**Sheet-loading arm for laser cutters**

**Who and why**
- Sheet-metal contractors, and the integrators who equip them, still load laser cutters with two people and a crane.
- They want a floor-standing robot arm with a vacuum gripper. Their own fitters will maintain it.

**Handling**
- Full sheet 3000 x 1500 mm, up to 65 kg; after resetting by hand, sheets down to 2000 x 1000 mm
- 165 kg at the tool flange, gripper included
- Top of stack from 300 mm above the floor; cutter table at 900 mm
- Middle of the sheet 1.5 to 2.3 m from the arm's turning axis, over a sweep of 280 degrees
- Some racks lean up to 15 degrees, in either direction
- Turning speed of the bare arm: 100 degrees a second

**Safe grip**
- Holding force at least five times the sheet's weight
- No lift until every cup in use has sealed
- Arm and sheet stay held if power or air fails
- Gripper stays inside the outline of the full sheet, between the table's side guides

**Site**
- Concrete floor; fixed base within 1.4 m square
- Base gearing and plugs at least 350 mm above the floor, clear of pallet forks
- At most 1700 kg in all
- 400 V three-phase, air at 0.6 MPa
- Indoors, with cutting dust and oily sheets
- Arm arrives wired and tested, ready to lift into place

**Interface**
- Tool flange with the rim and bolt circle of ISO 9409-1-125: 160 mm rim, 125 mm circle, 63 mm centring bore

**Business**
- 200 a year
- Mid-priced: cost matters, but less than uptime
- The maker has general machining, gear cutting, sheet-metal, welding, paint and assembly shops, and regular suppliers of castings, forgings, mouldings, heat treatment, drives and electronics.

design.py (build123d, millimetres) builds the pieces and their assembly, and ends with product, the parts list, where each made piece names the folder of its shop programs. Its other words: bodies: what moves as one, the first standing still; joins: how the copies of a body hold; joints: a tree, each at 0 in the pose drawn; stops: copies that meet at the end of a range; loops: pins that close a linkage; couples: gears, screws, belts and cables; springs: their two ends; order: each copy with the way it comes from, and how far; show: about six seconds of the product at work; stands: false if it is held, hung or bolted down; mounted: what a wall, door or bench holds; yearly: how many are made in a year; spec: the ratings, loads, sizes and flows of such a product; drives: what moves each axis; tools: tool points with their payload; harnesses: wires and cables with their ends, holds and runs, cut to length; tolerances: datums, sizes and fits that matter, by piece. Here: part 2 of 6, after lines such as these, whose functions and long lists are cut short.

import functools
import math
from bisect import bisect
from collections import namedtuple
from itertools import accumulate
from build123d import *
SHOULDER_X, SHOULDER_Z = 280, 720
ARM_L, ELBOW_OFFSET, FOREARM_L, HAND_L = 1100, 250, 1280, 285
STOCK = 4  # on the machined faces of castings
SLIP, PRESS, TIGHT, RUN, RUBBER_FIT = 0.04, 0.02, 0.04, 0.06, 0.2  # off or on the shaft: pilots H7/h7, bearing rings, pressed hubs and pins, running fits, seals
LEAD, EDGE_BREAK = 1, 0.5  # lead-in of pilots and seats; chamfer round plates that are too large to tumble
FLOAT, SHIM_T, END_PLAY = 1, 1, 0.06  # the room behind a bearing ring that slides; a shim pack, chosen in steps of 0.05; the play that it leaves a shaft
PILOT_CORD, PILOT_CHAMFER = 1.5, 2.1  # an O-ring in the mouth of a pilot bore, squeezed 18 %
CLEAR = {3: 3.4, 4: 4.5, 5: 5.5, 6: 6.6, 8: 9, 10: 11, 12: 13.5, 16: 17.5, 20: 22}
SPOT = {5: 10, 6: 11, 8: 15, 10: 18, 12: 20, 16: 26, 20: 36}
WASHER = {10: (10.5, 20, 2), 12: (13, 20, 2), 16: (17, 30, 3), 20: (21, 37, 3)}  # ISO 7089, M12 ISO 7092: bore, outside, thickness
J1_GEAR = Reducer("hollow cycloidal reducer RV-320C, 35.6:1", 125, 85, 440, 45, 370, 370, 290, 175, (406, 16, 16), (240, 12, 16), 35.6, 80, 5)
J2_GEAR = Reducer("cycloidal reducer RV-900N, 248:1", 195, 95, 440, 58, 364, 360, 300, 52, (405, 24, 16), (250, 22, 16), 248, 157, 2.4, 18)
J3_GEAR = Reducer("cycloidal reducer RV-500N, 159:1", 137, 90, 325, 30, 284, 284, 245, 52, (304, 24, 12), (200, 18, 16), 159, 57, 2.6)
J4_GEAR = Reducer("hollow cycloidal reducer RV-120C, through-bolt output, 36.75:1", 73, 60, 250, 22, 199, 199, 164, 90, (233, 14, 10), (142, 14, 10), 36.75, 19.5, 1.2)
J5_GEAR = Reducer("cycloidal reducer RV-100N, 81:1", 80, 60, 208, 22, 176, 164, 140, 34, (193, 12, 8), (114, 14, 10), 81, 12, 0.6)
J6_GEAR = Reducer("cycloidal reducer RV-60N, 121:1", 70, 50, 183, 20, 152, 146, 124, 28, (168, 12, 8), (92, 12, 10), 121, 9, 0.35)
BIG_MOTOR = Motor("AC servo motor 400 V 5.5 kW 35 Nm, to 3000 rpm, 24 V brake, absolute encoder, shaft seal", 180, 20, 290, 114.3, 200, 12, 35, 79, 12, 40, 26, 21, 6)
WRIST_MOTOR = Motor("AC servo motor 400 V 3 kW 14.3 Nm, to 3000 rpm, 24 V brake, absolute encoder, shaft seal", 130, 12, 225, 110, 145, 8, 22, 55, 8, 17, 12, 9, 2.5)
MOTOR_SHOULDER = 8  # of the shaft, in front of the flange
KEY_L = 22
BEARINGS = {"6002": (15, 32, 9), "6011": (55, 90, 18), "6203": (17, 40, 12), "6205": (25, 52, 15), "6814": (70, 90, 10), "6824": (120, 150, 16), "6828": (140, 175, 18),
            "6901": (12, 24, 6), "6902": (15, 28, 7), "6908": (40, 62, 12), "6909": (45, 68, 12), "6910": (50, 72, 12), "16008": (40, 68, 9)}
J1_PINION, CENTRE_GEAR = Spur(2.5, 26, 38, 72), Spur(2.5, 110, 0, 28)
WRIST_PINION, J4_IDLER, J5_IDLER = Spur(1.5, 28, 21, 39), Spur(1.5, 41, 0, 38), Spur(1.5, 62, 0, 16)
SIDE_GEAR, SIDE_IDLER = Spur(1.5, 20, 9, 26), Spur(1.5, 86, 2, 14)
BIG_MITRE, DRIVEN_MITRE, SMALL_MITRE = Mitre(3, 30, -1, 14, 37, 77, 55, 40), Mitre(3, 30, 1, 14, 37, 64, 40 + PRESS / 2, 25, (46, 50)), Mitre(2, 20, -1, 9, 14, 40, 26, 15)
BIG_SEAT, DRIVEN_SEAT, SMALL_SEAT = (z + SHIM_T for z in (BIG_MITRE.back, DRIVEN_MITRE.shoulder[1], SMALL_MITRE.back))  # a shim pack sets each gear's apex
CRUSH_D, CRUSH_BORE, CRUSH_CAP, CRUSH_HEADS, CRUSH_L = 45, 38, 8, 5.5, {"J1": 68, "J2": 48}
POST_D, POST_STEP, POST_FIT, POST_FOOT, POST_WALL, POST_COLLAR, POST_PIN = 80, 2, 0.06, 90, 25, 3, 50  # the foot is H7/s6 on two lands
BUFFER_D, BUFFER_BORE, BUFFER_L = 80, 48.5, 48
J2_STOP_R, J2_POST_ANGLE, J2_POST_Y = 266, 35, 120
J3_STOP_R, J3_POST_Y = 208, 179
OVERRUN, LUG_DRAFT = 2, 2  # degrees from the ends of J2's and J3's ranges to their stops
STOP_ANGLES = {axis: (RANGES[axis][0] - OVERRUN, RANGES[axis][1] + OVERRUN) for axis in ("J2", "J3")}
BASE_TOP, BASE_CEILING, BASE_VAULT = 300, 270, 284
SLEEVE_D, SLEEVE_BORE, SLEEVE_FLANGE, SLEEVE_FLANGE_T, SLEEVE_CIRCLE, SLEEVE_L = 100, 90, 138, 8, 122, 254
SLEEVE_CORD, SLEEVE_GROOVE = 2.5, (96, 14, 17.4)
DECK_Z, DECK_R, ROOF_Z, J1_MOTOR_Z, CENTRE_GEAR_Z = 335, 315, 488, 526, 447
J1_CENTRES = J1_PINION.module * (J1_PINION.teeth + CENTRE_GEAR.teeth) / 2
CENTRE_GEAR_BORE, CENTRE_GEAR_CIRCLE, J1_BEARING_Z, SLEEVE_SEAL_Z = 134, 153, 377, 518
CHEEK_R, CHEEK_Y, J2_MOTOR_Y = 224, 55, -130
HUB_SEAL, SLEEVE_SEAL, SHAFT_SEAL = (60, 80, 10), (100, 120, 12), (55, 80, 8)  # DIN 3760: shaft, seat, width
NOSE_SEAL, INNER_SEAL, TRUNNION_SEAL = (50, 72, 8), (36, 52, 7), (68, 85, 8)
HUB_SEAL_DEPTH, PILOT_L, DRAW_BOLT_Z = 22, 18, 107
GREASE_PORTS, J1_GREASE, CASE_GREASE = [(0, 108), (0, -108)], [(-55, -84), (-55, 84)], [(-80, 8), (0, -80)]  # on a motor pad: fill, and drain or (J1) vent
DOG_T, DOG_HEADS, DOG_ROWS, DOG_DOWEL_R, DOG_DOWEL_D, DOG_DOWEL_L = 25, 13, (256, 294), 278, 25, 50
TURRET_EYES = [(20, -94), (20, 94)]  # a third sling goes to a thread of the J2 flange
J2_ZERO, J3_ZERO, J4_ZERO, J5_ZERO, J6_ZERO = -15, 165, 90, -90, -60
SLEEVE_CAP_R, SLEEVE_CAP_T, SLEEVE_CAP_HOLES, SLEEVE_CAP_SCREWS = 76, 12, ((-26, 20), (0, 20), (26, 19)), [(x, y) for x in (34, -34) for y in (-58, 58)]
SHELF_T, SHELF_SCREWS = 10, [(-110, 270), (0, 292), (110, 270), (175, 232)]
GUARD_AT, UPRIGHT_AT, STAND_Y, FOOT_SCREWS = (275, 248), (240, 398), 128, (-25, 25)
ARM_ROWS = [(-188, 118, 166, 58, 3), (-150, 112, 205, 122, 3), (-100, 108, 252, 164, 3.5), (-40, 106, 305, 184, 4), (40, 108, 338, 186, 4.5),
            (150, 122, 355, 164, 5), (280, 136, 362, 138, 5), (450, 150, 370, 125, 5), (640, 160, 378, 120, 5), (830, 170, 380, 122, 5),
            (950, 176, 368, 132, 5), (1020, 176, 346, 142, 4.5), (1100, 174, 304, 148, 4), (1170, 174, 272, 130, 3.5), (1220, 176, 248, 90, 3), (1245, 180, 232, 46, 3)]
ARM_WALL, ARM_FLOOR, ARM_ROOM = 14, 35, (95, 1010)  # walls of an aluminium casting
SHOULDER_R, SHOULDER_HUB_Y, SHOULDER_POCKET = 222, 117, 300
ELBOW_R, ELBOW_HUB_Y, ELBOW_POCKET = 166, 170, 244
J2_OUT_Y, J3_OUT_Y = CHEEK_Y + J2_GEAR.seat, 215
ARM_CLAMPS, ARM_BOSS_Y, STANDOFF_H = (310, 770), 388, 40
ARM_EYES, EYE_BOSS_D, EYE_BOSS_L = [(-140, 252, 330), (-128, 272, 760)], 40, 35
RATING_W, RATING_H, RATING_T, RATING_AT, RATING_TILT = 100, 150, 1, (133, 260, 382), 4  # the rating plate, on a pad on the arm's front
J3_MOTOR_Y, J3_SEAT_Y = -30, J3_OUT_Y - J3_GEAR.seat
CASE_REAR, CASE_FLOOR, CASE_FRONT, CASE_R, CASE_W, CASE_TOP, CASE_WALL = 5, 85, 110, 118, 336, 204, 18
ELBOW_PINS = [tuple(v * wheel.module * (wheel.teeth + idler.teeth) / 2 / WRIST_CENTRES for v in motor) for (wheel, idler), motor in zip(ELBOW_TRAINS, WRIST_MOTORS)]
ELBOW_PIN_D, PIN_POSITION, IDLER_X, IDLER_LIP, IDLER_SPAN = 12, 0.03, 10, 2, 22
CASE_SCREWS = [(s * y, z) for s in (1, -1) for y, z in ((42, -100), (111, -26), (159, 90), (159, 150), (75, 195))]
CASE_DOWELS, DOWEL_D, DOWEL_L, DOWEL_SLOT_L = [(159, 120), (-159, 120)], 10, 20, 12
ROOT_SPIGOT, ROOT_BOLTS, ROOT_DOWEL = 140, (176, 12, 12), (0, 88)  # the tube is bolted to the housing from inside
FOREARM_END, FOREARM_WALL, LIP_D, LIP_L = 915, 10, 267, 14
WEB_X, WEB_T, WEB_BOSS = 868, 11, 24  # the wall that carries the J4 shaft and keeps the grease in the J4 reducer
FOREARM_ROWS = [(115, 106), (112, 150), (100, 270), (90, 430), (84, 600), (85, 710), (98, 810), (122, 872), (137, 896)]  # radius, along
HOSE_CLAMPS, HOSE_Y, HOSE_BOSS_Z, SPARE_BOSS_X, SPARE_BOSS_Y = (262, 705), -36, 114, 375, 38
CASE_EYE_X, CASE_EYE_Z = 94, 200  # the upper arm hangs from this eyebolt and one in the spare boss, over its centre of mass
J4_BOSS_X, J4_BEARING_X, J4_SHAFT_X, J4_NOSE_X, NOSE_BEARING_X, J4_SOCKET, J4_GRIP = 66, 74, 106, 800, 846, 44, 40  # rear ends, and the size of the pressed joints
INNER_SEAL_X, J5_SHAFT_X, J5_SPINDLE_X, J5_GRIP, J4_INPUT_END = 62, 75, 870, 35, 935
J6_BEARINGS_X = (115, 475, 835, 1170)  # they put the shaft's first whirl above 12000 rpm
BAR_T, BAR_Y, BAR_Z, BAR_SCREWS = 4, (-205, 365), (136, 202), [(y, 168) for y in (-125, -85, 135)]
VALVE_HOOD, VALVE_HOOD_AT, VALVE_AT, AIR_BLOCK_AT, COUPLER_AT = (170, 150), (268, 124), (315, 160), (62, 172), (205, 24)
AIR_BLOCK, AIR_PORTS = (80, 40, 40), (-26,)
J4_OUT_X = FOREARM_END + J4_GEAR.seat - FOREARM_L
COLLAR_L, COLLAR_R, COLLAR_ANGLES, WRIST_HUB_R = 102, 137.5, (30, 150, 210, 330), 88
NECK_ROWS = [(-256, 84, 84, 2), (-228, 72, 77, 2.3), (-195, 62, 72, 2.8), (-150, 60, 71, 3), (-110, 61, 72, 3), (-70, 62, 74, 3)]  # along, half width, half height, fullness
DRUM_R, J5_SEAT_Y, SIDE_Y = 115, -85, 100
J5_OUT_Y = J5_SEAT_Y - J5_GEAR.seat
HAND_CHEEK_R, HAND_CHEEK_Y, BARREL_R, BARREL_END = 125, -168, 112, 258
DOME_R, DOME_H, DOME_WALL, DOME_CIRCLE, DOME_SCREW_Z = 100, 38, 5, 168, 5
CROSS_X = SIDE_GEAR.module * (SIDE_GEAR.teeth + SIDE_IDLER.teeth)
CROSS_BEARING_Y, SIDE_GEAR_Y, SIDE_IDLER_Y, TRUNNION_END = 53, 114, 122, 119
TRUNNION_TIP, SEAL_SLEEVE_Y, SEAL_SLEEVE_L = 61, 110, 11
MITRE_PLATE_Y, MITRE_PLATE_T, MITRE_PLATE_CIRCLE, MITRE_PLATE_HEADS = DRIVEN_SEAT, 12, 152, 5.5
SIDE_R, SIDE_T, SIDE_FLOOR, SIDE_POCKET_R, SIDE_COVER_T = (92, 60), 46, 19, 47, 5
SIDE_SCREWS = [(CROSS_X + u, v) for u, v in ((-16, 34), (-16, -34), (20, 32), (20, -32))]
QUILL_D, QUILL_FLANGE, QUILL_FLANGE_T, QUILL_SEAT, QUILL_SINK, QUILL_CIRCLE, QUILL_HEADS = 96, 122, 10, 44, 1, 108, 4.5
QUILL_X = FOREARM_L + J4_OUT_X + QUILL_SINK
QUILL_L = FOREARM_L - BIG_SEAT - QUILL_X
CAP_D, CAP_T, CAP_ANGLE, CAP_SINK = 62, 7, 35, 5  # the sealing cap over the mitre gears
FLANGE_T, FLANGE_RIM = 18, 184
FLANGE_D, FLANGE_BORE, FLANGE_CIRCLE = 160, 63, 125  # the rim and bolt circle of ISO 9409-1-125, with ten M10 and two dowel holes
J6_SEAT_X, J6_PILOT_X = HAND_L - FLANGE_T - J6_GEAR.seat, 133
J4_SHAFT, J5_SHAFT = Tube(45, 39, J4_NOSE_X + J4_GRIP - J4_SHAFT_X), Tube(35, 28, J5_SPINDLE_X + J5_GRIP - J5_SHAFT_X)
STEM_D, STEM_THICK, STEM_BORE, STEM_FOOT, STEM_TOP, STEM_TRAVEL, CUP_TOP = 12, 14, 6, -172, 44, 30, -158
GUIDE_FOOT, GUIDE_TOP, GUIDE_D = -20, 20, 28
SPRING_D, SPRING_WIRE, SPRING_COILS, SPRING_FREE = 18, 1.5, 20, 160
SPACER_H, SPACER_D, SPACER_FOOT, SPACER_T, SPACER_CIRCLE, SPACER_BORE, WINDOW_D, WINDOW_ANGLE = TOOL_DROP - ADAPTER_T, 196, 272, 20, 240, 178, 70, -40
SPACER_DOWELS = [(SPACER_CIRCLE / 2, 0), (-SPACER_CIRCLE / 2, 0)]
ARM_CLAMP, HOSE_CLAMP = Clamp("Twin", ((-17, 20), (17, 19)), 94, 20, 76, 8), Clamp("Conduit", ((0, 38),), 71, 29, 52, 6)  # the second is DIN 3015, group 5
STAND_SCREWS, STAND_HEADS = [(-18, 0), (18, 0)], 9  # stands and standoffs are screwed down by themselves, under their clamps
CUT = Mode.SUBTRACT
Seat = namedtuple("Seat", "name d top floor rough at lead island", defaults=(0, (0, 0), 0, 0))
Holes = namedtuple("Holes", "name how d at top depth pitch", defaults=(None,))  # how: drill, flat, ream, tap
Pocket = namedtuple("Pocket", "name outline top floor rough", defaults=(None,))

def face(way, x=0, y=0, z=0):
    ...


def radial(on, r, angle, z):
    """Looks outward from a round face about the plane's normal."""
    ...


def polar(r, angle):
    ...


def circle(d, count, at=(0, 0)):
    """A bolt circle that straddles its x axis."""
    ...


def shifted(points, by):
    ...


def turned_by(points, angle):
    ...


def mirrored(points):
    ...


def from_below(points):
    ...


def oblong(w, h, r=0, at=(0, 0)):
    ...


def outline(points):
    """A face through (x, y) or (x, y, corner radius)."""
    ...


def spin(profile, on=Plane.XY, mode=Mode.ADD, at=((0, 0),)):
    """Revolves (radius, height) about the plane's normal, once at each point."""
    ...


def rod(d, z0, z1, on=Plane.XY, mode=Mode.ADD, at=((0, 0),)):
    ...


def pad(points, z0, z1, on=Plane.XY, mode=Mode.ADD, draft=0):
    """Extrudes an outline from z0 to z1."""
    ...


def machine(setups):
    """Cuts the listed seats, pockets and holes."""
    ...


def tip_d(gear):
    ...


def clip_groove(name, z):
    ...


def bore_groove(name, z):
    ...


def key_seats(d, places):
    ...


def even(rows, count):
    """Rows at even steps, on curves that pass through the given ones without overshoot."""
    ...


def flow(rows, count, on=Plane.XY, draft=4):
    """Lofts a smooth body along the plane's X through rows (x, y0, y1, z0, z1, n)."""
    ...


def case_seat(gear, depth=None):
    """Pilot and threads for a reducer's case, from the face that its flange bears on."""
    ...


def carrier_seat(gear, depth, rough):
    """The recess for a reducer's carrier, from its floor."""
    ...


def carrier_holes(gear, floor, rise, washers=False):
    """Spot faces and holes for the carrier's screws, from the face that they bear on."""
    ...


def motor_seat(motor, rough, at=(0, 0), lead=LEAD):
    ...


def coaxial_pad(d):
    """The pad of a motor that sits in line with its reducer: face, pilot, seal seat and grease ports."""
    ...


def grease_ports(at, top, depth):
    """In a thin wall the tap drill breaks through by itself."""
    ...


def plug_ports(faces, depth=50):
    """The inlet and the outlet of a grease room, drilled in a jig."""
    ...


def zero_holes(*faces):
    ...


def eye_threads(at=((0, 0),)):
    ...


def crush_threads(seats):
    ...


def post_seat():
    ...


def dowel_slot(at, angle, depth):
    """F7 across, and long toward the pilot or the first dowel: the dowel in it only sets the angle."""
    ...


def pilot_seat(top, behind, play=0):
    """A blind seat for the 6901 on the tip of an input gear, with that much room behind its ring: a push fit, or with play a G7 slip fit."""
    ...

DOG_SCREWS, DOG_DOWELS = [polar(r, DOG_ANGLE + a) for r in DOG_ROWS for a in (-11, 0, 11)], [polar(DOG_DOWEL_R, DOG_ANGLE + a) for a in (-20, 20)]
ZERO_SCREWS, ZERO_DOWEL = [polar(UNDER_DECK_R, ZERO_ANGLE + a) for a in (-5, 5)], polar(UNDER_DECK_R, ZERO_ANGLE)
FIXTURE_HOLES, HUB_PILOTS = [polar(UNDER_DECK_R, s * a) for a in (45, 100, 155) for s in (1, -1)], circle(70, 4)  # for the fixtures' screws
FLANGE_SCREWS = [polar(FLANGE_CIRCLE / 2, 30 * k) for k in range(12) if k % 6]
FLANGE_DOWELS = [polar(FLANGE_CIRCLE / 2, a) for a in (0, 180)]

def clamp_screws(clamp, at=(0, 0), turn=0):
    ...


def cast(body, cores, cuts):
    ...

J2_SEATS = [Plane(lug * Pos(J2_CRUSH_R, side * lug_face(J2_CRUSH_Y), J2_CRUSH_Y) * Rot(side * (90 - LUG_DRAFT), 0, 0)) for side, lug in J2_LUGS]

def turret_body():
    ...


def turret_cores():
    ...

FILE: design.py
def turret_cuts():
    motor = (-J1_CENTRES, 0)
    top, rough = oblong(330, 394, 25, (-127.5, 0)), SLEEVE_D + 2 * STOCK
    roof, seal = (BASE_TOP + J1_GEAR.seat - z for z in (ROOF_Z, SLEEVE_SEAL_Z))
    return [(face("-Z", z=BASE_TOP + J1_GEAR.seat), [Seat("flange seat", J1_GEAR.flange_d + 6, STOCK + 1, 0, J1_GEAR.pilot - 2 * STOCK), *case_seat(J1_GEAR),
                                                     Seat("bearing seat", BEARINGS["6824"][1] + PRESS, roof, seal + SLEEVE_SEAL[2], rough, lead=LEAD),
                                                     Seat("seal seat", SLEEVE_SEAL[1], seal + SLEEVE_SEAL[2], seal, rough, lead=LEAD)]),
            (face("+Z", z=J1_MOTOR_Z), [Pocket("motor pad", top, STOCK + 1, 0), *motor_seat(BIG_MOTOR, 92, motor, PILOT_CHAMFER),
                                        Holes("stand threads", "tap", 8, [p for s in (1, -1) for p in shifted(STAND_SCREWS, (0, s * STAND_Y))], 0, 23), *grease_ports(J1_GREASE, 0, 42)]),
            (face("+Y", SHOULDER_X, CHEEK_Y, SHOULDER_Z), [Seat("flange seat", 2 * CHEEK_R + 4, STOCK + 1, 0, J2_GEAR.pilot - 2 * STOCK), *case_seat(J2_GEAR, PILOT_L + 6)]),
            (face("-Y", SHOULDER_X, J2_MOTOR_Y, SHOULDER_Z), coaxial_pad(278))]


def turret_drilling():
    return [(face("-Z", z=DECK_Z), [Holes("shelf and mark", "tap", 10, from_below(SHELF_SCREWS + ZERO_SCREWS), 0, 19), Holes("fixture holes", "drill", CLEAR[6], FIXTURE_HOLES, 0, 42),
                                    Holes("dog threads", "tap", 12, from_below(DOG_SCREWS), 0, 21), Holes("dog dowels", "ream", DOG_DOWEL_D, from_below(DOG_DOWELS), 0, DOG_DOWEL_L - DOG_T + 1),
                                    Holes("mark dowel", "ream", DOWEL_D, from_below([ZERO_DOWEL]), 0, 17)])]


def turret_finishing():
    return [(face("+Z", z=J1_MOTOR_Z), [Holes("cap threads", "tap", 5, SLEEVE_CAP_SCREWS, 0, 15), eye_threads(TURRET_EYES)]), *crush_threads(J2_SEATS),
            *zero_holes(radial(face("+Y", SHOULDER_X, 0, SHOULDER_Z), CHEEK_R, J2_ZERO, CHEEK_Y - 15))]


def make_turret():
    return cast(turret_body(), turret_cores(), turret_cuts() + turret_drilling() + turret_finishing())


J2_POST_Z, J2_POST_X = polar(J2_STOP_R, J2_POST_ANGLE)
ARM_POSTS = [face("-Y", J2_POST_X, J2_POST_Y, J2_POST_Z), face("-Y", 0, J3_POST_Y, ARM_L - J3_STOP_R)]
HUB_FLOORS = [face("+Y", 0, y + ARM_FLOOR + 2, z) for y, z in ((J2_OUT_Y, 0), (J3_OUT_Y, ARM_L))]
UP_THE_ARM = Plane((0, 0, 0), x_dir=(0, 0, 1), z_dir=(-1, 0, 0))
ARM_EYE_FACES = [face("-X", *place) for place in ARM_EYES]
RATING_FACE, RATING_SCREWS = Plane(Pos(*RATING_AT) * Rot(0, -RATING_TILT, 0) * face("+X").location), [p[:2] for p in oblong(RATING_W - 12, RATING_H - 12)]


@functools.cache
def lower_arm_body():
    with BuildPart() as body:
        flow([(z, y0, y1, -h, h, n) for z, y0, y1, h, n in ARM_ROWS], 34, UP_THE_ARM)
        spin([(0, SHOULDER_HUB_Y - 6), (SHOULDER_R, SHOULDER_HUB_Y - 6), (SHOULDER_R, 186, 30), (164, 222), (0, 222)], face("+Y"))
        spin([(0, ELBOW_HUB_Y - 6), (ELBOW_R, ELBOW_HUB_Y - 6), (ELBOW_R, 244, 30), (124, 276), (0, 276)], face("+Y", z=ARM_L))
        boss, deep = POST_D + 2 * POST_WALL, POST_FOOT + 20
        ear = [(0, deep + 10, boss + 12), (J2_POST_X + boss / 4, deep, boss), (J2_POST_X + boss / 2, deep - 2, boss / 2)]  # for J2's stop post
        loft([face("+X", x) * outline(oblong(w, h, 12, (J2_POST_Y - 3 + deep / 2, J2_POST_Z))) for x, w, h in ear], ruled=True)
        pad(oblong(RATING_W + 16, RATING_H + 16, 10), -24, 0, RATING_FACE, draft=10)
        for on in ARM_EYE_FACES:
            spin([(0, -ARM_WALL), (EYE_BOSS_D / 2 + 4, -ARM_WALL), (EYE_BOSS_D / 2, 0), (0, 0)], on)
        for z in ARM_CLAMPS:
            for reach in (56, -56):
                pad(oblong(70, 44, 6, (ARM_BOSS_Y - 29, z)), 0, reach, face("+X"), draft=3)
    return body.part


@functools.cache
def lower_arm_cores():
    rows, cored = [row for row in even(ARM_ROWS, 60) if ARM_ROOM[0] <= row[0] <= ARM_ROOM[1]], POST_D - POST_STEP - 2 * STOCK
    with BuildPart() as room:
        flow([(z, y0 + ARM_WALL, y1 - ARM_WALL, ARM_WALL - h, h - ARM_WALL, n) for z, y0, y1, h, n in rows], 10, UP_THE_ARM)
        pad(oblong(POST_D, POST_D, 0, (0, POST_D / 2)), -POST_FOOT, 10, ARM_POSTS[1], CUT)  # J3's post is braced against the elbow hub
        for on, neck in zip(ARM_POSTS, (-54, 0)):  # a boss round each post, cored from inside, and a rib that ties it to both walls
            rod(POST_D + 2 * POST_WALL, -POST_FOOT - 16, 10, on, CUT)
            pad(oblong(600, ARM_WALL), -POST_FOOT, 10, on, CUT)
            rod(cored, 1 - POST_FOOT, -12, on)
            rod(cored, -POST_FOOT - 20, 5 - POST_FOOT, on, at=[(neck, 0)])
        for on in ARM_EYE_FACES:
            rod(EYE_BOSS_D, -EYE_BOSS_L, 0, on, CUT)
        for z, y, d, gear in ((0, J2_OUT_Y, SHOULDER_POCKET, J2_GEAR), (ARM_L, J3_OUT_Y, ELBOW_POCKET, J3_GEAR)):
            spin([(0, 0), (gear.nose / 2 + 22, 0), (gear.nose / 2 + 22, y + 12, 12), (d / 2 + ARM_WALL + 2, y + 12, 8), (d / 2 + ARM_WALL + 6, 420), (0, 420)], face("+Y", z=z), CUT)
            spin([(0, y + ARM_FLOOR + 2), (d / 2, y + ARM_FLOOR + 2, 8), (d / 2 + 6, 420), (0, 420)], face("+Y", z=z))
        rod(100, 100, 240, at=[(0, 245)])
        rod(76, 900, 1040, at=[(0, 302)])
    skirts = []
    for z, r, hub_y, out_y, gear in ((0, SHOULDER_R, SHOULDER_HUB_Y, J2_OUT_Y, J2_GEAR), (ARM_L, ELBOW_R, ELBOW_HUB_Y, J3_OUT_Y, J3_GEAR)):
        with BuildPart() as skirt:
            inner = gear.output[0] / 2 - 22
            spin([(0, hub_y - 45), (r + 8, hub_y - 45), (r + 8, hub_y), (gear.nose / 2 + 5, hub_y), (gear.nose / 2 + 4, out_y - 7), (gear.carrier / 2 - STOCK, out_y - 7),
                  (gear.carrier / 2 - STOCK, out_y - STOCK), (inner, out_y - STOCK), (inner - 8, out_y + 12), (0, out_y + 12)], face("+Y", z=z))
        skirts.append(skirt.part)
    return [room.part, *skirts]


def lower_arm_cuts():
    """From the side of the reducers, and from outside."""
    return ([(face("-Y", 0, J2_OUT_Y), [carrier_seat(J2_GEAR, 7, J2_GEAR.output[0] - 52)]), (face("-Y", 0, J3_OUT_Y, ARM_L), [carrier_seat(J3_GEAR, 7, J3_GEAR.output[0] - 52)]),
             *((on, post_seat()) for on in ARM_POSTS)],
            [(face("+Y", 0, J2_OUT_Y + ARM_FLOOR), carrier_holes(J2_GEAR, ARM_FLOOR, 3, washers=True)[:1]),
             (face("+Y", 0, J3_OUT_Y + ARM_FLOOR, ARM_L), carrier_holes(J3_GEAR, ARM_FLOOR, 3, washers=True)[:1]),
             (face("+Y", 0, ARM_BOSS_Y), [Pocket("clamp boss", oblong(130, 60, 10, (0, -z)), 7, 0) for z in ARM_CLAMPS])])


def lower_arm_drilling():
    return [(face("+Y", 0, ARM_BOSS_Y), [Holes("standoff threads", "tap", 8, [p for z in ARM_CLAMPS for p in shifted(STAND_SCREWS, (0, -z))], 0, 23)]),
            (RATING_FACE, [Holes("plate threads", "tap", 3, RATING_SCREWS, 0, 7)]), *((on, [eye_threads()]) for on in ARM_EYE_FACES),
            *((on.offset(-2), carrier_holes(gear, ARM_FLOOR, 0)[1:]) for on, gear in zip(HUB_FLOORS, (J2_GEAR, J3_GEAR))), *((on, grease_ports(HUB_PILOTS, 0, 0)) for on in HUB_FLOORS),
            *zero_holes(radial(face("+Y"), SHOULDER_R, J2_ZERO, SHOULDER_HUB_Y + 15), radial(face("+Y", z=ARM_L), ELBOW_R, J3_ZERO, ELBOW_HUB_Y + 15))]


def lower_arm_pilots():
    return [(face("-Y", 0, y + 12, z), [Holes("fixture holes", "drill", CLEAR[6], HUB_PILOTS, 0, ARM_FLOOR - 8)]) for y, z in ((J2_OUT_Y, 0), (J3_OUT_Y, ARM_L))]


def make_lower_arm():
    return cast(lower_arm_body(), lower_arm_cores(), sum(lower_arm_cuts(), lower_arm_pilots()) + lower_arm_drilling())


SHAFT_WAY = SHAFT_SEAL[1] - 2 * STOCK
# A lug stands over each end of the buffer's way
ELBOW_LUGS = [(x, z + BUFFER_D / 2 - abs(x) * math.tan(math.radians(LUG_DRAFT))) for z, x in (polar(J3_STOP_R, 180 - angle) for angle in STOP_ANGLES["J3"])]


def case_outline(inset=0):
    """The gear case across the forearm, about its axis."""
    r, w, top = CASE_R - inset, CASE_W / 2 - inset, CASE_TOP - inset
    foot = r * math.tan(math.radians(30))
    half = [(foot, -r, r - 1), (w, (w - foot) * math.tan(math.radians(60)) - r, 60 - inset), (w, top, 46 - inset)]
    return half + [(-y, z, k) for y, z, k in half[::-1]]


@functools.cache
def elbow_housing_body():
    with BuildPart() as body:
        spin([(0, J3_MOTOR_Y - 10), (121, J3_MOTOR_Y - 10), (121, 22, 20), (140, 52, 20), (ELBOW_R, 90, 20), (ELBOW_R, J3_SEAT_Y + 10), (0, J3_SEAT_Y + 10)], face("+Y"))
        pad(case_outline(), 0, CASE_FRONT + STOCK, face("+X", z=ELBOW_OFFSET), draft=1.5)
        pad([(-26, 20, 12), (121, 20, 12), (121, 190, 30), (90, 240, 12), (-60, 200, 12), (-26, 130, 30)], 0, CASE_FRONT - 6, face("+X"), draft=3)
        for x, foot in ELBOW_LUGS:
            pad(oblong(100, 64, 8, (ELBOW_HUB_Y - 49, foot + 32)), 0, x + math.copysign(22, x), face("+X"), draft=LUG_DRAFT)
    return body.part


@functools.cache
def elbow_housing_cores():
    seat, r = J3_SEAT_Y + STOCK, J3_GEAR.pilot / 2 - STOCK
    with BuildPart() as reducer_room:
        spin([(0, J3_MOTOR_Y - 45), (125, J3_MOTOR_Y - 45), (125, J3_MOTOR_Y - STOCK), (33, J3_MOTOR_Y - STOCK), (33, 0), (86, 0, 10), (r, J3_OUT_Y - J3_GEAR.length), (r, seat),
              (ELBOW_R + 8, seat), (ELBOW_R + 8, seat + 45), (0, seat + 45)], face("+Y"))
    with BuildPart() as gear_room:
        axis = face("+X", z=ELBOW_OFFSET)
        pad(case_outline(CASE_WALL), -45, CASE_FLOOR - 2, axis)
        spin([(0, J4_BOSS_X - STOCK), (55, J4_BOSS_X - STOCK), (59, CASE_FLOOR), (0, CASE_FLOOR)], axis, CUT)
        rod(SHAFT_WAY, 0, CASE_FRONT + 40, axis)
    return [reducer_room.part, gear_room.part]


def elbow_housing_cuts():
    d, count, m = ROOT_BOLTS
    boss, ring_face, floor = (CASE_REAR - x for x in (J4_BOSS_X, J4_BEARING_X, CASE_FLOOR))
    _, bearing_d, width = BEARINGS["6011"]
    return [(face("+X", CASE_FRONT, 0, ELBOW_OFFSET), [Pocket("front face", case_outline(-1), STOCK + 1, 0), Seat("forearm pilot", ROOT_SPIGOT, 0, -7, SHAFT_WAY, lead=LEAD),
                                                       Seat("seal seat", SHAFT_SEAL[1], -7, -7 - SHAFT_SEAL[2], SHAFT_WAY, lead=LEAD), Holes("bar threads", "tap", 8, BAR_SCREWS, 0, 15),
                                                       Holes("air block threads", "tap", 5, shifted(block_screws(AIR_BLOCK), AIR_BLOCK_AT), 0, 14), Holes("dowel hole", "ream", DOWEL_D, [ROOT_DOWEL], 0, 11),
                                                       Pocket("eyebolt seat", oblong(56, 24, 10, (0, CASE_EYE_Z + 12)), 0, CASE_EYE_X - CASE_FRONT - 17)]),
            (face("-X", CASE_REAR, 0, ELBOW_OFFSET), [Pocket("rim", case_outline(-1), CASE_REAR + 1, 0, case_outline(CASE_WALL)), Seat("bearing boss", 118, boss + STOCK + 2, boss, SHAFT_WAY),
                                                      Seat("bearing seat", bearing_d - PRESS, boss, ring_face - width, SHAFT_WAY, lead=LEAD), bore_groove("Case circlip", ring_face),
                                                      Holes("pin faces", "flat", WASHER[m][1] + 1, mirrored(ELBOW_PINS), floor + 3, 3), Holes("pin holes", "ream", ELBOW_PIN_D, mirrored(ELBOW_PINS), floor, 12), Holes("plate threads", "tap", 8, CASE_SCREWS, 0, 18),
                                                      Holes("dowel holes", "ream", DOWEL_D, CASE_DOWELS, 0, 13), Holes("spot faces", "flat", WASHER[m][1] + 1, circle(d, count), floor + 3, 3),
                                                      Holes("forearm screws", "drill", CLEAR[m], circle(d, count), floor, CASE_FRONT - CASE_FLOOR + 1)]),
            (face("+Y", y=J3_SEAT_Y), [Seat("flange seat", 2 * ELBOW_R + 4, STOCK + 1, 0, J3_GEAR.pilot - 2 * STOCK), *case_seat(J3_GEAR)]),
            (face("-Y", y=J3_MOTOR_Y), coaxial_pad(248))]


ELBOW_PILOTS = [(face("+Y", y=ELBOW_HUB_Y - 5), [Holes("fixture holes", "drill", CLEAR[6], [(x, -foot - z) for x, foot in ELBOW_LUGS for z in (20, 46)], 0, 89)])]
ELBOW_DRILLING = [*zero_holes(radial(face("+Y"), ELBOW_R, J3_ZERO, J3_SEAT_Y - 15)), (face("+Z", CASE_EYE_X, 0, ELBOW_OFFSET + CASE_EYE_Z), [eye_threads()])]


def make_elbow_housing():
    return cast(elbow_housing_body(), elbow_housing_cores(), ELBOW_PILOTS + elbow_housing_cuts() + ELBOW_DRILLING)


def trumpet(rows, before, after):
    """Revolves a smooth run through (radius, x) about X, closed by straight lines."""
    corners = [(x, r) for r, x in (rows[-1], *after, *before, rows[0])]
    edges = [Edge.make_spline([Vector(x, r) for r, x in rows]), *(Edge.make_line(a, b) for a, b in zip(corners, corners[1:]))]
    revolve(Face(Wire(edges)), Axis.X)


@functools.cache
def forearm_body():
    with BuildPart() as body:
        trumpet(FOREARM_ROWS, [(0, CASE_FRONT - 10), (115, CASE_FRONT - 10)], [(138, FOREARM_END + LIP_L + 10), (0, FOREARM_END + LIP_L + 10)])
        for x in HOSE_CLAMPS:
            pad(oblong(50, 88, 14, (x, HOSE_Y)), 0, HOSE_BOSS_Z + STOCK, draft=3)
        pad(oblong(70, 42, 12, (SPARE_BOSS_X, SPARE_BOSS_Y)), 40, HOSE_BOSS_Z, draft=4)
    return body.part


@functools.cache
def forearm_cores():
    root, seat, end = CASE_FRONT - 10, FOREARM_END + STOCK, FOREARM_END + LIP_L + STOCK
    way, pilot, lip = (d / 2 - STOCK for d in (NOSE_SEAL[1], J4_GEAR.pilot, J4_GEAR.flange_d))
    with BuildPart() as room:
        rows = [(110 - FOREARM_WALL, 172)] + [(r - FOREARM_WALL, x) for r, x in FOREARM_ROWS[2:-2]] + [(103, WEB_X - WEB_T)]
        trumpet(rows, [(0, root - 50), (122, root - 50), (122, root), (62, root), (62, root + 20), (74, root + 54)],
                [(50, WEB_X - WEB_T), (47, WEB_X - WEB_BOSS), (way, WEB_X - WEB_BOSS), (way, WEB_X), (102, WEB_X), (102, 890), (pilot, 898), (pilot, seat), (lip, seat), (lip, end),
                 (146, end), (146, end + 50), (0, end + 50)])
    return [room.part]


def forearm_cuts():
    d, count, m = ROOT_BOLTS
    return [(face("+X", FOREARM_END), [Seat("lip end", 284, LIP_L + STOCK + 1, LIP_L, J4_GEAR.flange_d - 2 * STOCK), Seat("lip", LIP_D + 44, LIP_L, 0, lead=LEAD, island=LIP_D),
                                       Seat("flange seat", J4_GEAR.flange_d + 1, LIP_L, 0, J4_GEAR.pilot - 2 * STOCK), *case_seat(J4_GEAR),
                                       Seat("bearing and seal seat", NOSE_SEAL[1], WEB_X - FOREARM_END, WEB_X - FOREARM_END - WEB_BOSS - 1, NOSE_SEAL[1] - 2 * STOCK, lead=LEAD)]),
            (face("-X", CASE_FRONT), [Seat("spigot end", 240, 11, 6, island=123), Seat("root face", 240, 6, 0, lead=LEAD, island=ROOT_SPIGOT - 2 * RUN), Holes("root threads", "tap", m, circle(d, count), 0, 36),
                                      Holes("dowel hole", "ream", DOWEL_D, [ROOT_DOWEL], 0, 11)]),
            (face("+Z", z=HOSE_BOSS_Z), [*(Pocket("clamp boss", oblong(64, 100, 10, (x, HOSE_Y)), STOCK + 1, 0) for x in HOSE_CLAMPS),
                                         Holes("clamp threads", "tap", 6, [p for x in HOSE_CLAMPS for p in clamp_screws(HOSE_CLAMP, (x, HOSE_Y), 90)], 0, 15),
                                         Holes("spare threads", "tap", 8, [(SPARE_BOSS_X + u, SPARE_BOSS_Y) for u in (-18, 18)], 0, 14), eye_threads([(SPARE_BOSS_X, SPARE_BOSS_Y)])])]


FLARE_PORTS = [Plane(radial(face("+X"), FOREARM_ROWS[-2][0], angle, FOREARM_ROWS[-2][1]).location * Rot(28, 0, 0)) for angle in (0, 180)]  # grease ports
DRUM_PORTS = [radial(face("+Y"), DRUM_R, angle, -15) for angle in (70, 250)]
BARREL_PORTS = [radial(face("+X"), BARREL_R, angle, 176) for angle in (48, 270)]
COLLAR_SCREWS = [radial(Plane.XY, COLLAR_R, angle, LIP_L / 2) for angle in COLLAR_ANGLES]
WEB_FACE, TIE_RODS = face("+X", WEB_X), circle(112, 6)  # the fixture's tie rods pass through the web, which is plugged afterwards
FOREARM_PILOTS = [(WEB_FACE, [Holes("fixture holes", "drill", CLEAR[6], TIE_RODS, 0, WEB_T + 1)])]
FOREARM_DRILLING = [*plug_ports(FLARE_PORTS, 36), (WEB_FACE, [Holes("plug threads", "tap", 10, TIE_RODS, 0, WEB_T + 3, 1)]),
                    *zero_holes(radial(face("+X"), FOREARM_ROWS[-1][0], J4_ZERO, FOREARM_END - 10)),
                    *((radial(face("+X", FOREARM_END), LIP_D / 2, angle, LIP_L / 2), [Holes("collar thread", "tap", 4, [(0, 0)], 0, 10)]) for angle in COLLAR_ANGLES)]


def make_forearm():
    return cast(forearm_body(), forearm_cores(), forearm_cuts() + FOREARM_DRILLING)


CAP_FACE = Plane(Rot(0, 90 - CAP_ANGLE, 0) * Pos(0, 10, DRUM_R - CAP_SINK))

@functools.cache
def wrist_body_body():
    with BuildPart() as body:
        flow([(x, -w, w, -h, h, n) for x, w, h, n in NECK_ROWS], 10)
        spin([(0, J4_OUT_X - 14), (WRIST_HUB_R, J4_OUT_X - 14), (WRIST_HUB_R, -246, 6), (70, -226), (0, -226)], face("+X"))
        spin([(0, J5_SEAT_Y - 10), (DRUM_R - 6, J5_SEAT_Y - 10), (DRUM_R, J5_SEAT_Y + 14, 30), (DRUM_R, SIDE_Y - 30, 30), (DRUM_R - 20, SIDE_Y + 6), (46, SIDE_Y + 6), (46, TRUNNION_END + 10), (0, TRUNNION_END + 10)], face("+Y"))
    return body.part


@functools.cache
def wrist_body_cores():
    r, right, left, end = J5_GEAR.pilot / 2 - STOCK, J5_SEAT_Y - STOCK, SIDE_Y - 3, TRUNNION_END + STOCK
    with BuildPart() as room:
        spin([(0, right - 40), (DRUM_R + 6, right - 40), (DRUM_R + 6, right), (r, right), (r, -52), (DRUM_R - 15, -36, 10), (DRUM_R - 15, left - 18, 24), (40, left - 18, 6), (37, CROSS_BEARING_Y - 4),
              (19, CROSS_BEARING_Y - 4), (19, end), (42, end), (42, left), (DRUM_R + 6, left), (DRUM_R + 6, end + 30), (0, end + 30)], face("+Y"))
        for angle in range(45, 360, 90):  # bosses for the mitre plate
            pad(oblong(50, 20, 9, (MITRE_PLATE_CIRCLE / 2 + 16, 0)), -MITRE_PLATE_Y - STOCK, -26, Plane(face("+Y").location * Rot(0, 0, angle)), CUT)
        rear, way = J4_OUT_X - 6 - STOCK, QUILL_D / 2 - STOCK
        spin([(0, rear - 40), (WRIST_HUB_R + 8, rear - 40), (WRIST_HUB_R + 8, rear), (way, rear), (way, J4_OUT_X + QUILL_SEAT - 4), (58, J4_OUT_X + QUILL_SEAT + 4, 6), (58, -238, 20), (50, -200, 40), (50, -60), (0, -60)], face("+X"))
    return [room.part]


def wrist_body_cuts():
    d, count, m = J4_GEAR.output
    rough, out, ledge, recess = QUILL_D - 2 * STOCK, TRUNNION_END - SIDE_Y, J5_SEAT_Y + MITRE_PLATE_Y, -QUILL_SINK - QUILL_FLANGE_T
    return [(face("-Y", y=J5_SEAT_Y), [Seat("flange seat", 2 * DRUM_R + 4, STOCK + 1, 0, J5_GEAR.pilot - 2 * STOCK), *case_seat(J5_GEAR, -ledge),
                                        Seat("plate bosses", J5_GEAR.pilot - 2, ledge + STOCK + 2, ledge, MITRE_PLATE_CIRCLE - 20), Holes("plate threads", "tap", 6, circle(MITRE_PLATE_CIRCLE, 4), ledge, 17)]),
            (face("+Y", y=SIDE_Y), [Seat("trunnion end", 92, out + STOCK + 1, out, 38), Seat("trunnion tip", 112, out, SEAL_SLEEVE_Y - SIDE_Y, lead=LEAD / 2, island=TRUNNION_TIP + TIGHT),
                                    Seat("trunnion", 112, SEAL_SLEEVE_Y - SIDE_Y, -FLOAT, lead=LEAD, island=BEARINGS["6814"][0] + PRESS / 2), Seat("shoulder", 116, -FLOAT, -2, island=76),
                                    Seat("gear way", 46, out, CROSS_BEARING_Y - SIDE_Y - 5, 38), Seat("bearing seat", BEARINGS["6205"][1] - PRESS, out, CROSS_BEARING_Y - SIDE_Y, 46, lead=LEAD),
                                    bore_groove("Circlip", 0)]),
            (face("-X", J4_OUT_X), [Seat("rim", 2 * WRIST_HUB_R + 10, 7 + STOCK, 6, rough), carrier_seat(J4_GEAR, 6, rough), Seat("quill flange", QUILL_FLANGE + 1, 0, recess, rough),
                                    Seat("quill seat", QUILL_D, recess, -QUILL_SEAT, rough, lead=LEAD), Holes("carrier threads", "tap", m, circle(d, count), 0, 30),
                                    Holes("quill threads", "tap", 5, circle(QUILL_CIRCLE, 6), recess, 14)]),
            (CAP_FACE, [Seat("sight hole", CAP_D - 8, CAP_SINK + 1, -18), Seat("cap seat", CAP_D, CAP_SINK + 1, -CAP_T, CAP_D - 8)])]


WRIST_DRILLING = plug_ports(DRUM_PORTS, 30) + zero_holes(radial(face("+X"), WRIST_HUB_R, J4_ZERO, -255), radial(face("+Y"), DRUM_R, J5_ZERO, J5_SEAT_Y + 30))


def make_wrist_body():
    return cast(wrist_body_body(), wrist_body_cores(), wrist_body_cuts() + WRIST_DRILLING)


WEB_ROWS = [(40, -160, -92, -108, 108, 4), (100, -156, -70, -88, 88, 3.5), (150, -142, -40, -82, 82, 3), (200, -122, -20, -76, 76, 2.6), (232, -104, -10, -60, 60, 2.3)]


@functools.cache
def hand_body():
    with BuildPart() as body:
        flow(WEB_ROWS, 10)
        spin([(0, HAND_CHEEK_Y - 10), (DOME_R - 4, HAND_CHEEK_Y - 10), (HAND_CHEEK_R, -142, 40), (HAND_CHEEK_R, -100, 10), (DRUM_R + 1, J5_SEAT_Y - 1), (0, J5_SEAT_Y - 1)], face("+Y"))
        spin([(0, 121), (56, 124), (BARREL_R, 156, 20), (BARREL_R, 226, 40), (100, BARREL_END + 6), (0, BARREL_END + 6)], face("+X"))
        pad([(122, 0), (125, -52, 14), (212, -56, 14), (216, 0), (212, 56, 14), (125, 52, 14)], 0, SIDE_Y + 10, face("+Y"))
    return body.part


@functools.cache
def hand_cores():
    seat, r = J6_SEAT_X + STOCK, J6_GEAR.pilot / 2 - STOCK
    with BuildPart() as gear_room:
        spin([(0, J6_PILOT_X + 2), (42, J6_PILOT_X + 2, 8), (r, 160, 16), (r, seat), (94, seat), (95, BARREL_END), (BARREL_R, BARREL_END), (BARREL_R, BARREL_END + 40), (0, BARREL_END + 40)], face("+X"))
        rod(68, CROSS_BEARING_Y - 4, SIDE_Y, face("+Y", CROSS_X), CUT)
        spin([(0, 0), (19, 0), (19, SIDE_Y + STOCK), (80, SIDE_Y + STOCK), (80, SIDE_Y + 40), (0, SIDE_Y + 40)], face("+Y", CROSS_X))
    with BuildPart() as drum_room:
        spin([(0, J5_OUT_Y + STOCK), (66, J5_OUT_Y + STOCK), (66, J5_OUT_Y + 6), (88, J5_OUT_Y + 6, 4), (107, J5_OUT_Y + 22, 8), (108, J5_SEAT_Y - 3), (DRUM_R + 5, J5_SEAT_Y - 3),
              (DRUM_R + 5, -52), (0, -46)], face("+Y"))
        pad([(80, -121), (146, -121, 20), (180, -107, 6), (180, -90, 6), (136, -72, 10), (80, -72)], -50, 50)  # hollow of the web
    with BuildPart() as cheek_room:
        spin([(0, HAND_CHEEK_Y - 40), (DOME_R + 8, HAND_CHEEK_Y - 40), (DOME_R + 8, HAND_CHEEK_Y - STOCK), (0, HAND_CHEEK_Y - STOCK)], face("+Y"))
    return [gear_room.part, cheek_room.part, drum_room.part]


def hand_cuts():
    d, count, m = J5_GEAR.output
    return [(face("-Y", y=HAND_CHEEK_Y), [Seat("dome face", 2 * DOME_R + 16, STOCK + 1, 0), Holes("carrier screws", "drill", CLEAR[m], circle(d, count), 0, J5_OUT_Y - HAND_CHEEK_Y + 1),
                                          Holes("dome threads", "tap", 5, circle(DOME_CIRCLE, 4), 0, 13)]),
            (face("+Y", y=J5_OUT_Y), [carrier_seat(J5_GEAR, 6, 0), *pilot_seat(0, FLOAT)]),
            (face("+Y", y=SIDE_Y), [Pocket("side pad", oblong(140, 140, 10, (CROSS_X + 2, 0)), STOCK + 1, 0), Seat("gear way", 46, 0, CROSS_BEARING_Y - SIDE_Y - 14, 38, (CROSS_X, 0)),
                                    Seat("bearing seat", BEARINGS["6205"][1] - PRESS, 0, CROSS_BEARING_Y - SIDE_Y, 46, (CROSS_X, 0), LEAD), Holes("side case threads", "tap", 8, SIDE_SCREWS, 0, 17)]),
            (face("+X", J6_SEAT_X), [Seat("flange seat", J6_GEAR.flange_d + 3, STOCK + 1, 0, J6_GEAR.pilot - 2 * STOCK), *case_seat(J6_GEAR),
                                     Seat("bearing face", 40, J6_PILOT_X - J6_SEAT_X + 3, J6_PILOT_X - J6_SEAT_X), *pilot_seat(J6_PILOT_X - J6_SEAT_X, SHIM_T + END_PLAY)])]


HAND_DRILLING = plug_ports(BARREL_PORTS) + zero_holes(radial(face("+Y"), HAND_CHEEK_R, J5_ZERO, -112), radial(face("+X"), BARREL_R, J6_ZERO, 210))


def make_hand():
    return cast(hand_body(), hand_cores(), hand_cuts() + HAND_DRILLING)


def wrist_dome_body():
    with BuildPart() as body:
        spin([(0, -2), (DOME_R - 0.1, -2), (DOME_R, 0), (DOME_R - 16, DOME_H - 12, 22), (36, DOME_H, 120), (0, DOME_H)])
    return body.part


def wrist_dome_cores():
    with BuildPart() as room:
        spin([(0, -30), (DOME_R - 3, -30), (DOME_R - 0.1, -2), (DOME_R - 7, -2), (DOME_R - 20, DOME_H - 17, 18), (35, DOME_H - DOME_WALL, 115), (0, DOME_H - DOME_WALL)])
        for angle in range(45, 360, 90):  # bosses for the screws
            pad(oblong(22, 16, 6, (DOME_CIRCLE / 2 + 3, 0)), -2, DOME_H, Plane.XY.rotated((0, 0, angle)), CUT)
    return [room.part]


def wrist_dome_cuts():
    screws = circle(DOME_CIRCLE, 4)
    return [(face("-Z"), [Seat("joint face", 2 * DOME_R + 6, 3, 0, DOME_CIRCLE - 20), Holes("screw holes", "drill", CLEAR[5], screws, 0, DOME_SCREW_Z + 1)]),
            (face("+Z", z=DOME_SCREW_Z), [Holes("counterbores", "flat", 11, screws, 24, 24)])]


def make_wrist_dome():
    return cast(wrist_dome_body(), wrist_dome_cores(), wrist_dome_cuts())


@functools.cache
def tool_spacer_body():
    with BuildPart() as body:
        spin([(0, -10), (SPACER_FOOT / 2, -10), (SPACER_FOOT / 2, SPACER_T + 1), (SPACER_D / 2, SPACER_T + 9, 8), (SPACER_D / 2, SPACER_H - 30), (SPACER_D / 2 + 4, SPACER_H - 24),
              (SPACER_D / 2 + 4, SPACER_H + 16), (0, SPACER_H + 16)])
    return body.part


@functools.cache
def tool_spacer_cores():
    top, r = SPACER_H + 6 + STOCK, SPACER_BORE / 2
    with BuildPart() as room:
        spin([(0, -40), (SPACER_FOOT / 2 + 6, -40), (SPACER_FOOT / 2 + 6, -STOCK), (r, -STOCK), (r, SPACER_H - SPACER_T - 2, 8), (32, SPACER_H - SPACER_T - 2), (32, top),
              (SPACER_D / 2 + 10, top), (SPACER_D / 2 + 10, top + 36), (0, top + 36)])
        rod(WINDOW_D, -130, 130, face("+X", z=SPACER_H / 2))
    return [room.part]


def tool_spacer_cuts():
    screws = from_below(turned_by(FLANGE_SCREWS, -WINDOW_ANGLE))
    return [(face("-Z"), [Seat("foot", SPACER_FOOT + 8, STOCK + 1, 0, SPACER_BORE), Holes("spot faces", "flat", WASHER[10][1] + 2, screws, SPACER_T - SPACER_H + 3, 3),
                          dowel_slot(SPACER_DOWELS[1], 0, DOWEL_L / 2 + 1)]),
            (face("+Z", z=SPACER_H), [Seat("rim", SPACER_D + 16, 7 + STOCK, 6, 64), Seat("flange pilot", FLANGE_D, 6, 0, 64, lead=LEAD),
                                      Holes("flange screws", "drill", CLEAR[10], turned_by(FLANGE_SCREWS, -WINDOW_ANGLE), 0, SPACER_T + 1),
                                      dowel_slot(polar(FLANGE_CIRCLE / 2, -WINDOW_ANGLE), -WINDOW_ANGLE, 13),
                                      Holes("foot seats", "flat", WASHER[10][1] + 2, circle(SPACER_CIRCLE, 8), SPACER_T - SPACER_H + 8, 8)])]


def tool_spacer_drilling():
    return [(face("-Z"), [Holes("foot screws", "drill", CLEAR[10], circle(SPACER_CIRCLE, 8), 0, SPACER_T + 1), Holes("dowel hole", "ream", DOWEL_D, SPACER_DOWELS[:1], 0, SPACER_T + 10)])]


SPACER_PILOTS = [(face("-Z"), [Holes("fixture holes", "drill", CLEAR[6], SPACER_DOWELS, 0, SPACER_T + 10)])]


def make_tool_spacer():
    return cast(tool_spacer_body(), tool_spacer_cores(), tool_spacer_cuts() + SPACER_PILOTS + tool_spacer_drilling())


# ================================================================ turned pieces: outside and inside as (radius, z), both rising
def steps(start, *lands, edge=0.5, inside=False):
    """A stepped run through (diameter, up to z), its free edges chamfered."""
    way, points, z0 = -1 if inside else 1, [], start
    for k, (d, z1) in enumerate(lands):
        proud = lambda j: not 0 <= j < len(lands) or way * (d - lands[j][0]) > 3 * edge
        r = d / 2
        points += [(r - way * edge, z0), (r, z0 + edge)] if proud(k - 1) else [(r, z0)]
        points += [(r, z1 - edge), (r - way * edge, z1)] if proud(k + 1) else [(r, z1)]
        z0 = z1
    return points


def bore(start, *lands, edge=0.5):
    return steps(start, *lands, edge=edge, inside=True)


def turn(profile):
    outside, inside = profile
    spin(outside + (inside[::-1] or [(0, outside[-1][1]), (0, outside[0][1])]))


def turned(profile, cuts=(), grooves=()):
    with BuildPart() as piece:
        turn(profile)
        for d, z0, z1 in grooves:
            spin([(d / 2, z0), (d, z0), (d, z1), (d / 2, z1)], mode=CUT)
        machine(cuts)
    return piece.part


def coned(run, length, drop):
    """The run with a long cone in place of its last chamfer, to lead it through a seal's lip."""
    r, z = run[-2][0], run[-1][1]
    return run[:-2] + [(r, z - length), (r - drop, z)]


STOP_POST = steps(-POST_FOOT, (POST_D - POST_STEP + POST_FIT, -POST_FOOT / 2), (POST_D + POST_FIT, 0), (POST_D + 5, POST_COLLAR), (POST_PIN, POST_COLLAR + BUFFER_L), edge=0.8), []
# The trunnion seal's lip runs on this hard, plunge-ground ring, which is pressed on with sealant after the bearing
SEAL_SLEEVE = coned(steps(0, (TRUNNION_SEAL[0], SEAL_SLEEVE_L)), 3, 1.2), bore(0, (TRUNNION_TIP, SEAL_SLEEVE_L))


def make_stop_post():
    return turned(STOP_POST)


def crush_cup(length):
    """It stands on its open end, and its screw's head lies sunk in the cap."""
    floor, seat = length - CRUSH_CAP, length - CRUSH_HEADS
    return steps(0, (CRUSH_D, length)), bore(0, (CRUSH_BORE, floor))[:2] + [(d / 2, z) for d, z in ((CRUSH_BORE, floor), (CLEAR[5], floor), (CLEAR[5], seat), (SPOT[5], seat), (SPOT[5], length))]


def make_j1_crush_cup():
    return turned(crush_cup(CRUSH_L["J1"]))


def make_j2_crush_cup():
    return turned(crush_cup(CRUSH_L["J2"]))


def make_seal_sleeve():
    return turned(SEAL_SLEEVE)


SLEEVE = coned(steps(-SLEEVE_FLANGE_T, (SLEEVE_FLANGE, 0), (SLEEVE_D - 2 * RUN, SLEEVE_L), edge=1.5), 7, 2.5), bore(-SLEEVE_FLANGE_T, (SLEEVE_BORE, SLEEVE_L), edge=1.5)
SLEEVE_CUTS = [(face("-Z", z=-SLEEVE_FLANGE_T), [Holes("screw holes", "drill", CLEAR[6], circle(SLEEVE_CIRCLE, 4), 0, SLEEVE_FLANGE_T + 1)])]


def make_cable_sleeve():
    return turned(SLEEVE, SLEEVE_CUTS, [SLEEVE_GROOVE])


# The quill, the J5 spindle and the J5 and J6 shafts are built as one cartridge
QUILL_BORE = 57
QUILL = (steps(0, (QUILL_FLANGE, QUILL_FLANGE_T), (QUILL_D - PRESS, QUILL_SEAT - 6), (74, QUILL_L), edge=0.6),
         bore(0, (BEARINGS["6909"][1] - PRESS, BEARINGS["6909"][2]), (QUILL_BORE, QUILL_L - BEARINGS["6908"][2]), (BEARINGS["6908"][1] - PRESS, QUILL_L)))
QUILL_CUTS = [(face("-Z"), [Holes("counterbores", "flat", SPOT[5], circle(QUILL_CIRCLE, 6), 0, QUILL_HEADS),
                            Holes("screw holes", "drill", CLEAR[5], circle(QUILL_CIRCLE, 6), -QUILL_HEADS, QUILL_FLANGE_T - QUILL_HEADS + 1)])]


def make_quill():
    return turned(QUILL, QUILL_CUTS)


# The pressed ends of the three long shafts hold over twice their peak torques.
SPINDLE_END, J6_FRONT_X, J5_BORE = FOREARM_L - SMALL_SEAT, FOREARM_L - SMALL_SEAT - BEARINGS["6002"][2], 22
J5_TUBE_END, LAND_R = J5_SPINDLE_X + J5_GRIP, INNER_SEAL[0] / 2
J5_SPINDLE = (steps(J5_SPINDLE_X, (J5_SHAFT.bore + TIGHT, J5_TUBE_END), (J5_SHAFT.d - 1, J5_TUBE_END + 2))[:4] + [(LAND_R, J5_TUBE_END + 5)]
              + steps(J5_TUBE_END, (2 * LAND_R, QUILL_X - 6), (51, QUILL_X), (45 + PRESS / 2, QUILL_X + 13), (41.5, QUILL_X + QUILL_L - 14), (BIG_MITRE.bore + PRESS / 2, SPINDLE_END))[2:],
              bore(J5_SPINDLE_X, (J5_BORE, J6_BEARINGS_X[-1]), (BEARINGS["6902"][1] - PRESS / 2, J6_FRONT_X), (BEARINGS["6002"][1] - PRESS / 2, SPINDLE_END)))
SPINDLE_KEY = FOREARM_L - BIG_SEAT + KEY_L / 2 + 3
J5_SPINDLE_CUTS = key_seats(BIG_MITRE.bore, [SPINDLE_KEY])


def make_j5_spindle():
    return turned(J5_SPINDLE, J5_SPINDLE_CUTS)


CLIP_Y, SIDE_BORE = SIDE_GEAR_Y + SIDE_GEAR.z1, 14
CROSS_SHAFT = steps(SMALL_MITRE.front, (SMALL_MITRE.bore, SMALL_SEAT), (24, CROSS_BEARING_Y - 1), (25 + PRESS / 2, CROSS_BEARING_Y + 15), (31, SIDE_Y - 15), (25 + PRESS / 2, SIDE_Y + 1),
                    (24, SIDE_GEAR_Y), (SIDE_BORE, CLIP_Y + 4)), []
CLIP_GROOVE = clip_groove("Shaft circlip", CLIP_Y)
CROSS_KEYS = (SMALL_MITRE.front + SMALL_SEAT) / 2, SIDE_GEAR_Y + SIDE_GEAR.z1 / 2
CROSS_SHAFT_CUTS = key_seats(SMALL_MITRE.bore, CROSS_KEYS[:1]) + key_seats(SIDE_BORE, CROSS_KEYS[1:])


def make_cross_shaft():
    return turned(CROSS_SHAFT, CROSS_SHAFT_CUTS, [CLIP_GROOVE])


IDLER_RISE, IDLER_CLIPS = SIDE_IDLER_Y - SIDE_Y - SIDE_FLOOR, IDLER_LIP + BEARINGS["6203"][2]
PIN_JOURNAL = BEARINGS["6203"][0] - PRESS / 2  # g6: the inner rings stand still under their load, and slip on
IDLER_PIN = steps(2 - SIDE_FLOOR - IDLER_RISE, (16 + TIGHT, -IDLER_RISE), (23, IDLER_LIP), (PIN_JOURNAL, IDLER_CLIPS + 4)), []
# An elbow pin is pressed into the housing's wall, and its rear end slips into the motor plate.
ELBOW_PIN = steps(CASE_REAR - 8 - IDLER_X, (ELBOW_PIN_D - SLIP, CASE_REAR + 1 - IDLER_X), (22, IDLER_LIP), (PIN_JOURNAL, IDLER_CLIPS + IDLER_SPAN + 4), (16, CASE_FLOOR - IDLER_X),
                  (ELBOW_PIN_D + TIGHT, CASE_FLOOR + 11 - IDLER_X), edge=0.4), []
PIN_GROOVES = [clip_groove("Pin circlip", IDLER_CLIPS + z) for z in (0, IDLER_SPAN)]


def make_idler_pin():
    return turned(IDLER_PIN, grooves=PIN_GROOVES[:1])


def make_elbow_pin():
    return turned(ELBOW_PIN, grooves=PIN_GROOVES)


# It lies in the pilot bore of the J5 reducer and carries the driven mitre gear
MITRE_PLATE = steps(0, (J5_GEAR.pilot - SLIP, MITRE_PLATE_T), edge=1), bore(0, (BEARINGS["16008"][1] - PRESS, BEARINGS["16008"][2]), (60, MITRE_PLATE_T))
MITRE_PLATE_CUTS = [(face("+Z", z=MITRE_PLATE_T), [Holes("counterbores", "flat", SPOT[6], circle(MITRE_PLATE_CIRCLE, 4), 0, MITRE_PLATE_T - MITRE_PLATE_HEADS),
                                                   Holes("screw holes", "drill", CLEAR[6], circle(MITRE_PLATE_CIRCLE, 4), MITRE_PLATE_HEADS - MITRE_PLATE_T, MITRE_PLATE_HEADS + 0.5),
                                                   *(Seat("grease way", 40, 0, -MITRE_PLATE_T - 0.5, at=polar(61, angle)) for angle in range(0, 360, 90))])]


def make_mitre_plate():
    return turned(MITRE_PLATE, MITRE_PLATE_CUTS)


TOOL_FLANGE = steps(-6, (FLANGE_RIM, FLANGE_T - 8), (FLANGE_D - SLIP, FLANGE_T), edge=1), []
FLANGE_HEADS = FLANGE_T - 10.5
TOOL_FLANGE_CUTS = [(face("-Z"), [carrier_seat(J6_GEAR, 6, 0), *pilot_seat(0, SHIM_T, PRESS)]),
                    (face("+Z", z=FLANGE_T), [Seat("centring bore", FLANGE_BORE, 0, -8, lead=LEAD), Holes("counterbores", "flat", 17, circle(*J6_GEAR.output[:2]), 0, FLANGE_T - FLANGE_HEADS),
                                              Holes("carrier screws", "drill", CLEAR[10], circle(*J6_GEAR.output[:2]), FLANGE_HEADS - FLANGE_T, FLANGE_HEADS + 1),
                                              Holes("tool threads", "tap", 10, FLANGE_SCREWS, 0, FLANGE_T + 9), Holes("dowel holes", "ream", DOWEL_D, FLANGE_DOWELS, 0, 9)])]
TOOL_FLANGE_DRILLING = zero_holes(radial(Plane.XY, FLANGE_RIM / 2, J6_ZERO + 90, 2))


def make_tool_flange():
    return turned(TOOL_FLANGE, TOOL_FLANGE_CUTS + TOOL_FLANGE_DRILLING)


STEM = (steps(STEM_FOOT, (STEM_D, CUP_TOP), (STEM_THICK, GUIDE_FOOT - STEM_TRAVEL), (STEM_D - RUN, STEM_TOP), edge=0.3), [(STEM_BORE / 2, STEM_FOOT), (STEM_BORE / 2, STEM_TOP)])
STEM_THREADS = [(STEM_D, 1, STEM_TOP, GUIDE_TOP - 2), (STEM_D, 1, STEM_FOOT, CUP_TOP - 2)]
STEM_RELIEF = (10.4, CUP_TOP - 3, CUP_TOP)  # DIN 76: the cup draws up against the shoulder
GUIDE = steps(GUIDE_FOOT, (GUIDE_D, 0), (20, GUIDE_TOP), edge=1), bore(GUIDE_FOOT, (STEM_D, GUIDE_TOP), edge=0.3)
GUIDE_THREADS = [(20, 1.5, GUIDE_TOP, 3)]


def make_cup_stem():
    return turned(STEM, grooves=[STEM_RELIEF])


def make_stem_guide():
    return turned(GUIDE)


def make_stem_spring():
    with BuildPart() as piece:
        rod(SPRING_D, 0, GUIDE_FOOT - CUP_TOP)
        rod(SPRING_D - 2 * SPRING_WIRE, 0, GUIDE_FOOT - CUP_TOP, mode=CUT)
    return piece.part


# ================================================================ gears
def root_d(gear):
    return gear.module * (gear.teeth - 2.5)


def idler_blank(gear):
    return steps(0, *[(54, gear.z0)][not gear.z0:], (tip_d(gear), gear.z1), (54, IDLER_CLIPS + 5)), bore(0, (35, IDLER_LIP), (IDLER_SEAT, IDLER_CLIPS + 5))


PINION_L, IDLER_SEAT, WHEEL_JOURNAL = WRIST_MOTOR.shaft_l - MOTOR_SHOULDER + 1, BEARINGS["6203"][1] - PRESS / 2, BEARINGS["6909"][0] + PRESS / 2
J1_PINION_BLANK = steps(0, (54, J1_PINION.z0), (tip_d(J1_PINION), J1_PINION.z1)), bore(0, (BIG_MOTOR.shaft, J1_PINION.z1))
WRIST_PINION_BLANK = steps(0, (36, WRIST_PINION.z0), (tip_d(WRIST_PINION), WRIST_PINION.z1), (36, PINION_L)), bore(0, (WRIST_MOTOR.shaft, PINION_L))
J4_IDLER_BLANK = steps(0, (tip_d(J4_IDLER), J4_IDLER.z1)), bore(0, (IDLER_SEAT, IDLER_CLIPS), (35, IDLER_LIP + IDLER_SPAN), (IDLER_SEAT, J4_IDLER.z1))
J5_IDLER_BLANK, SIDE_IDLER_BLANK = idler_blank(J5_IDLER), idler_blank(SIDE_IDLER)
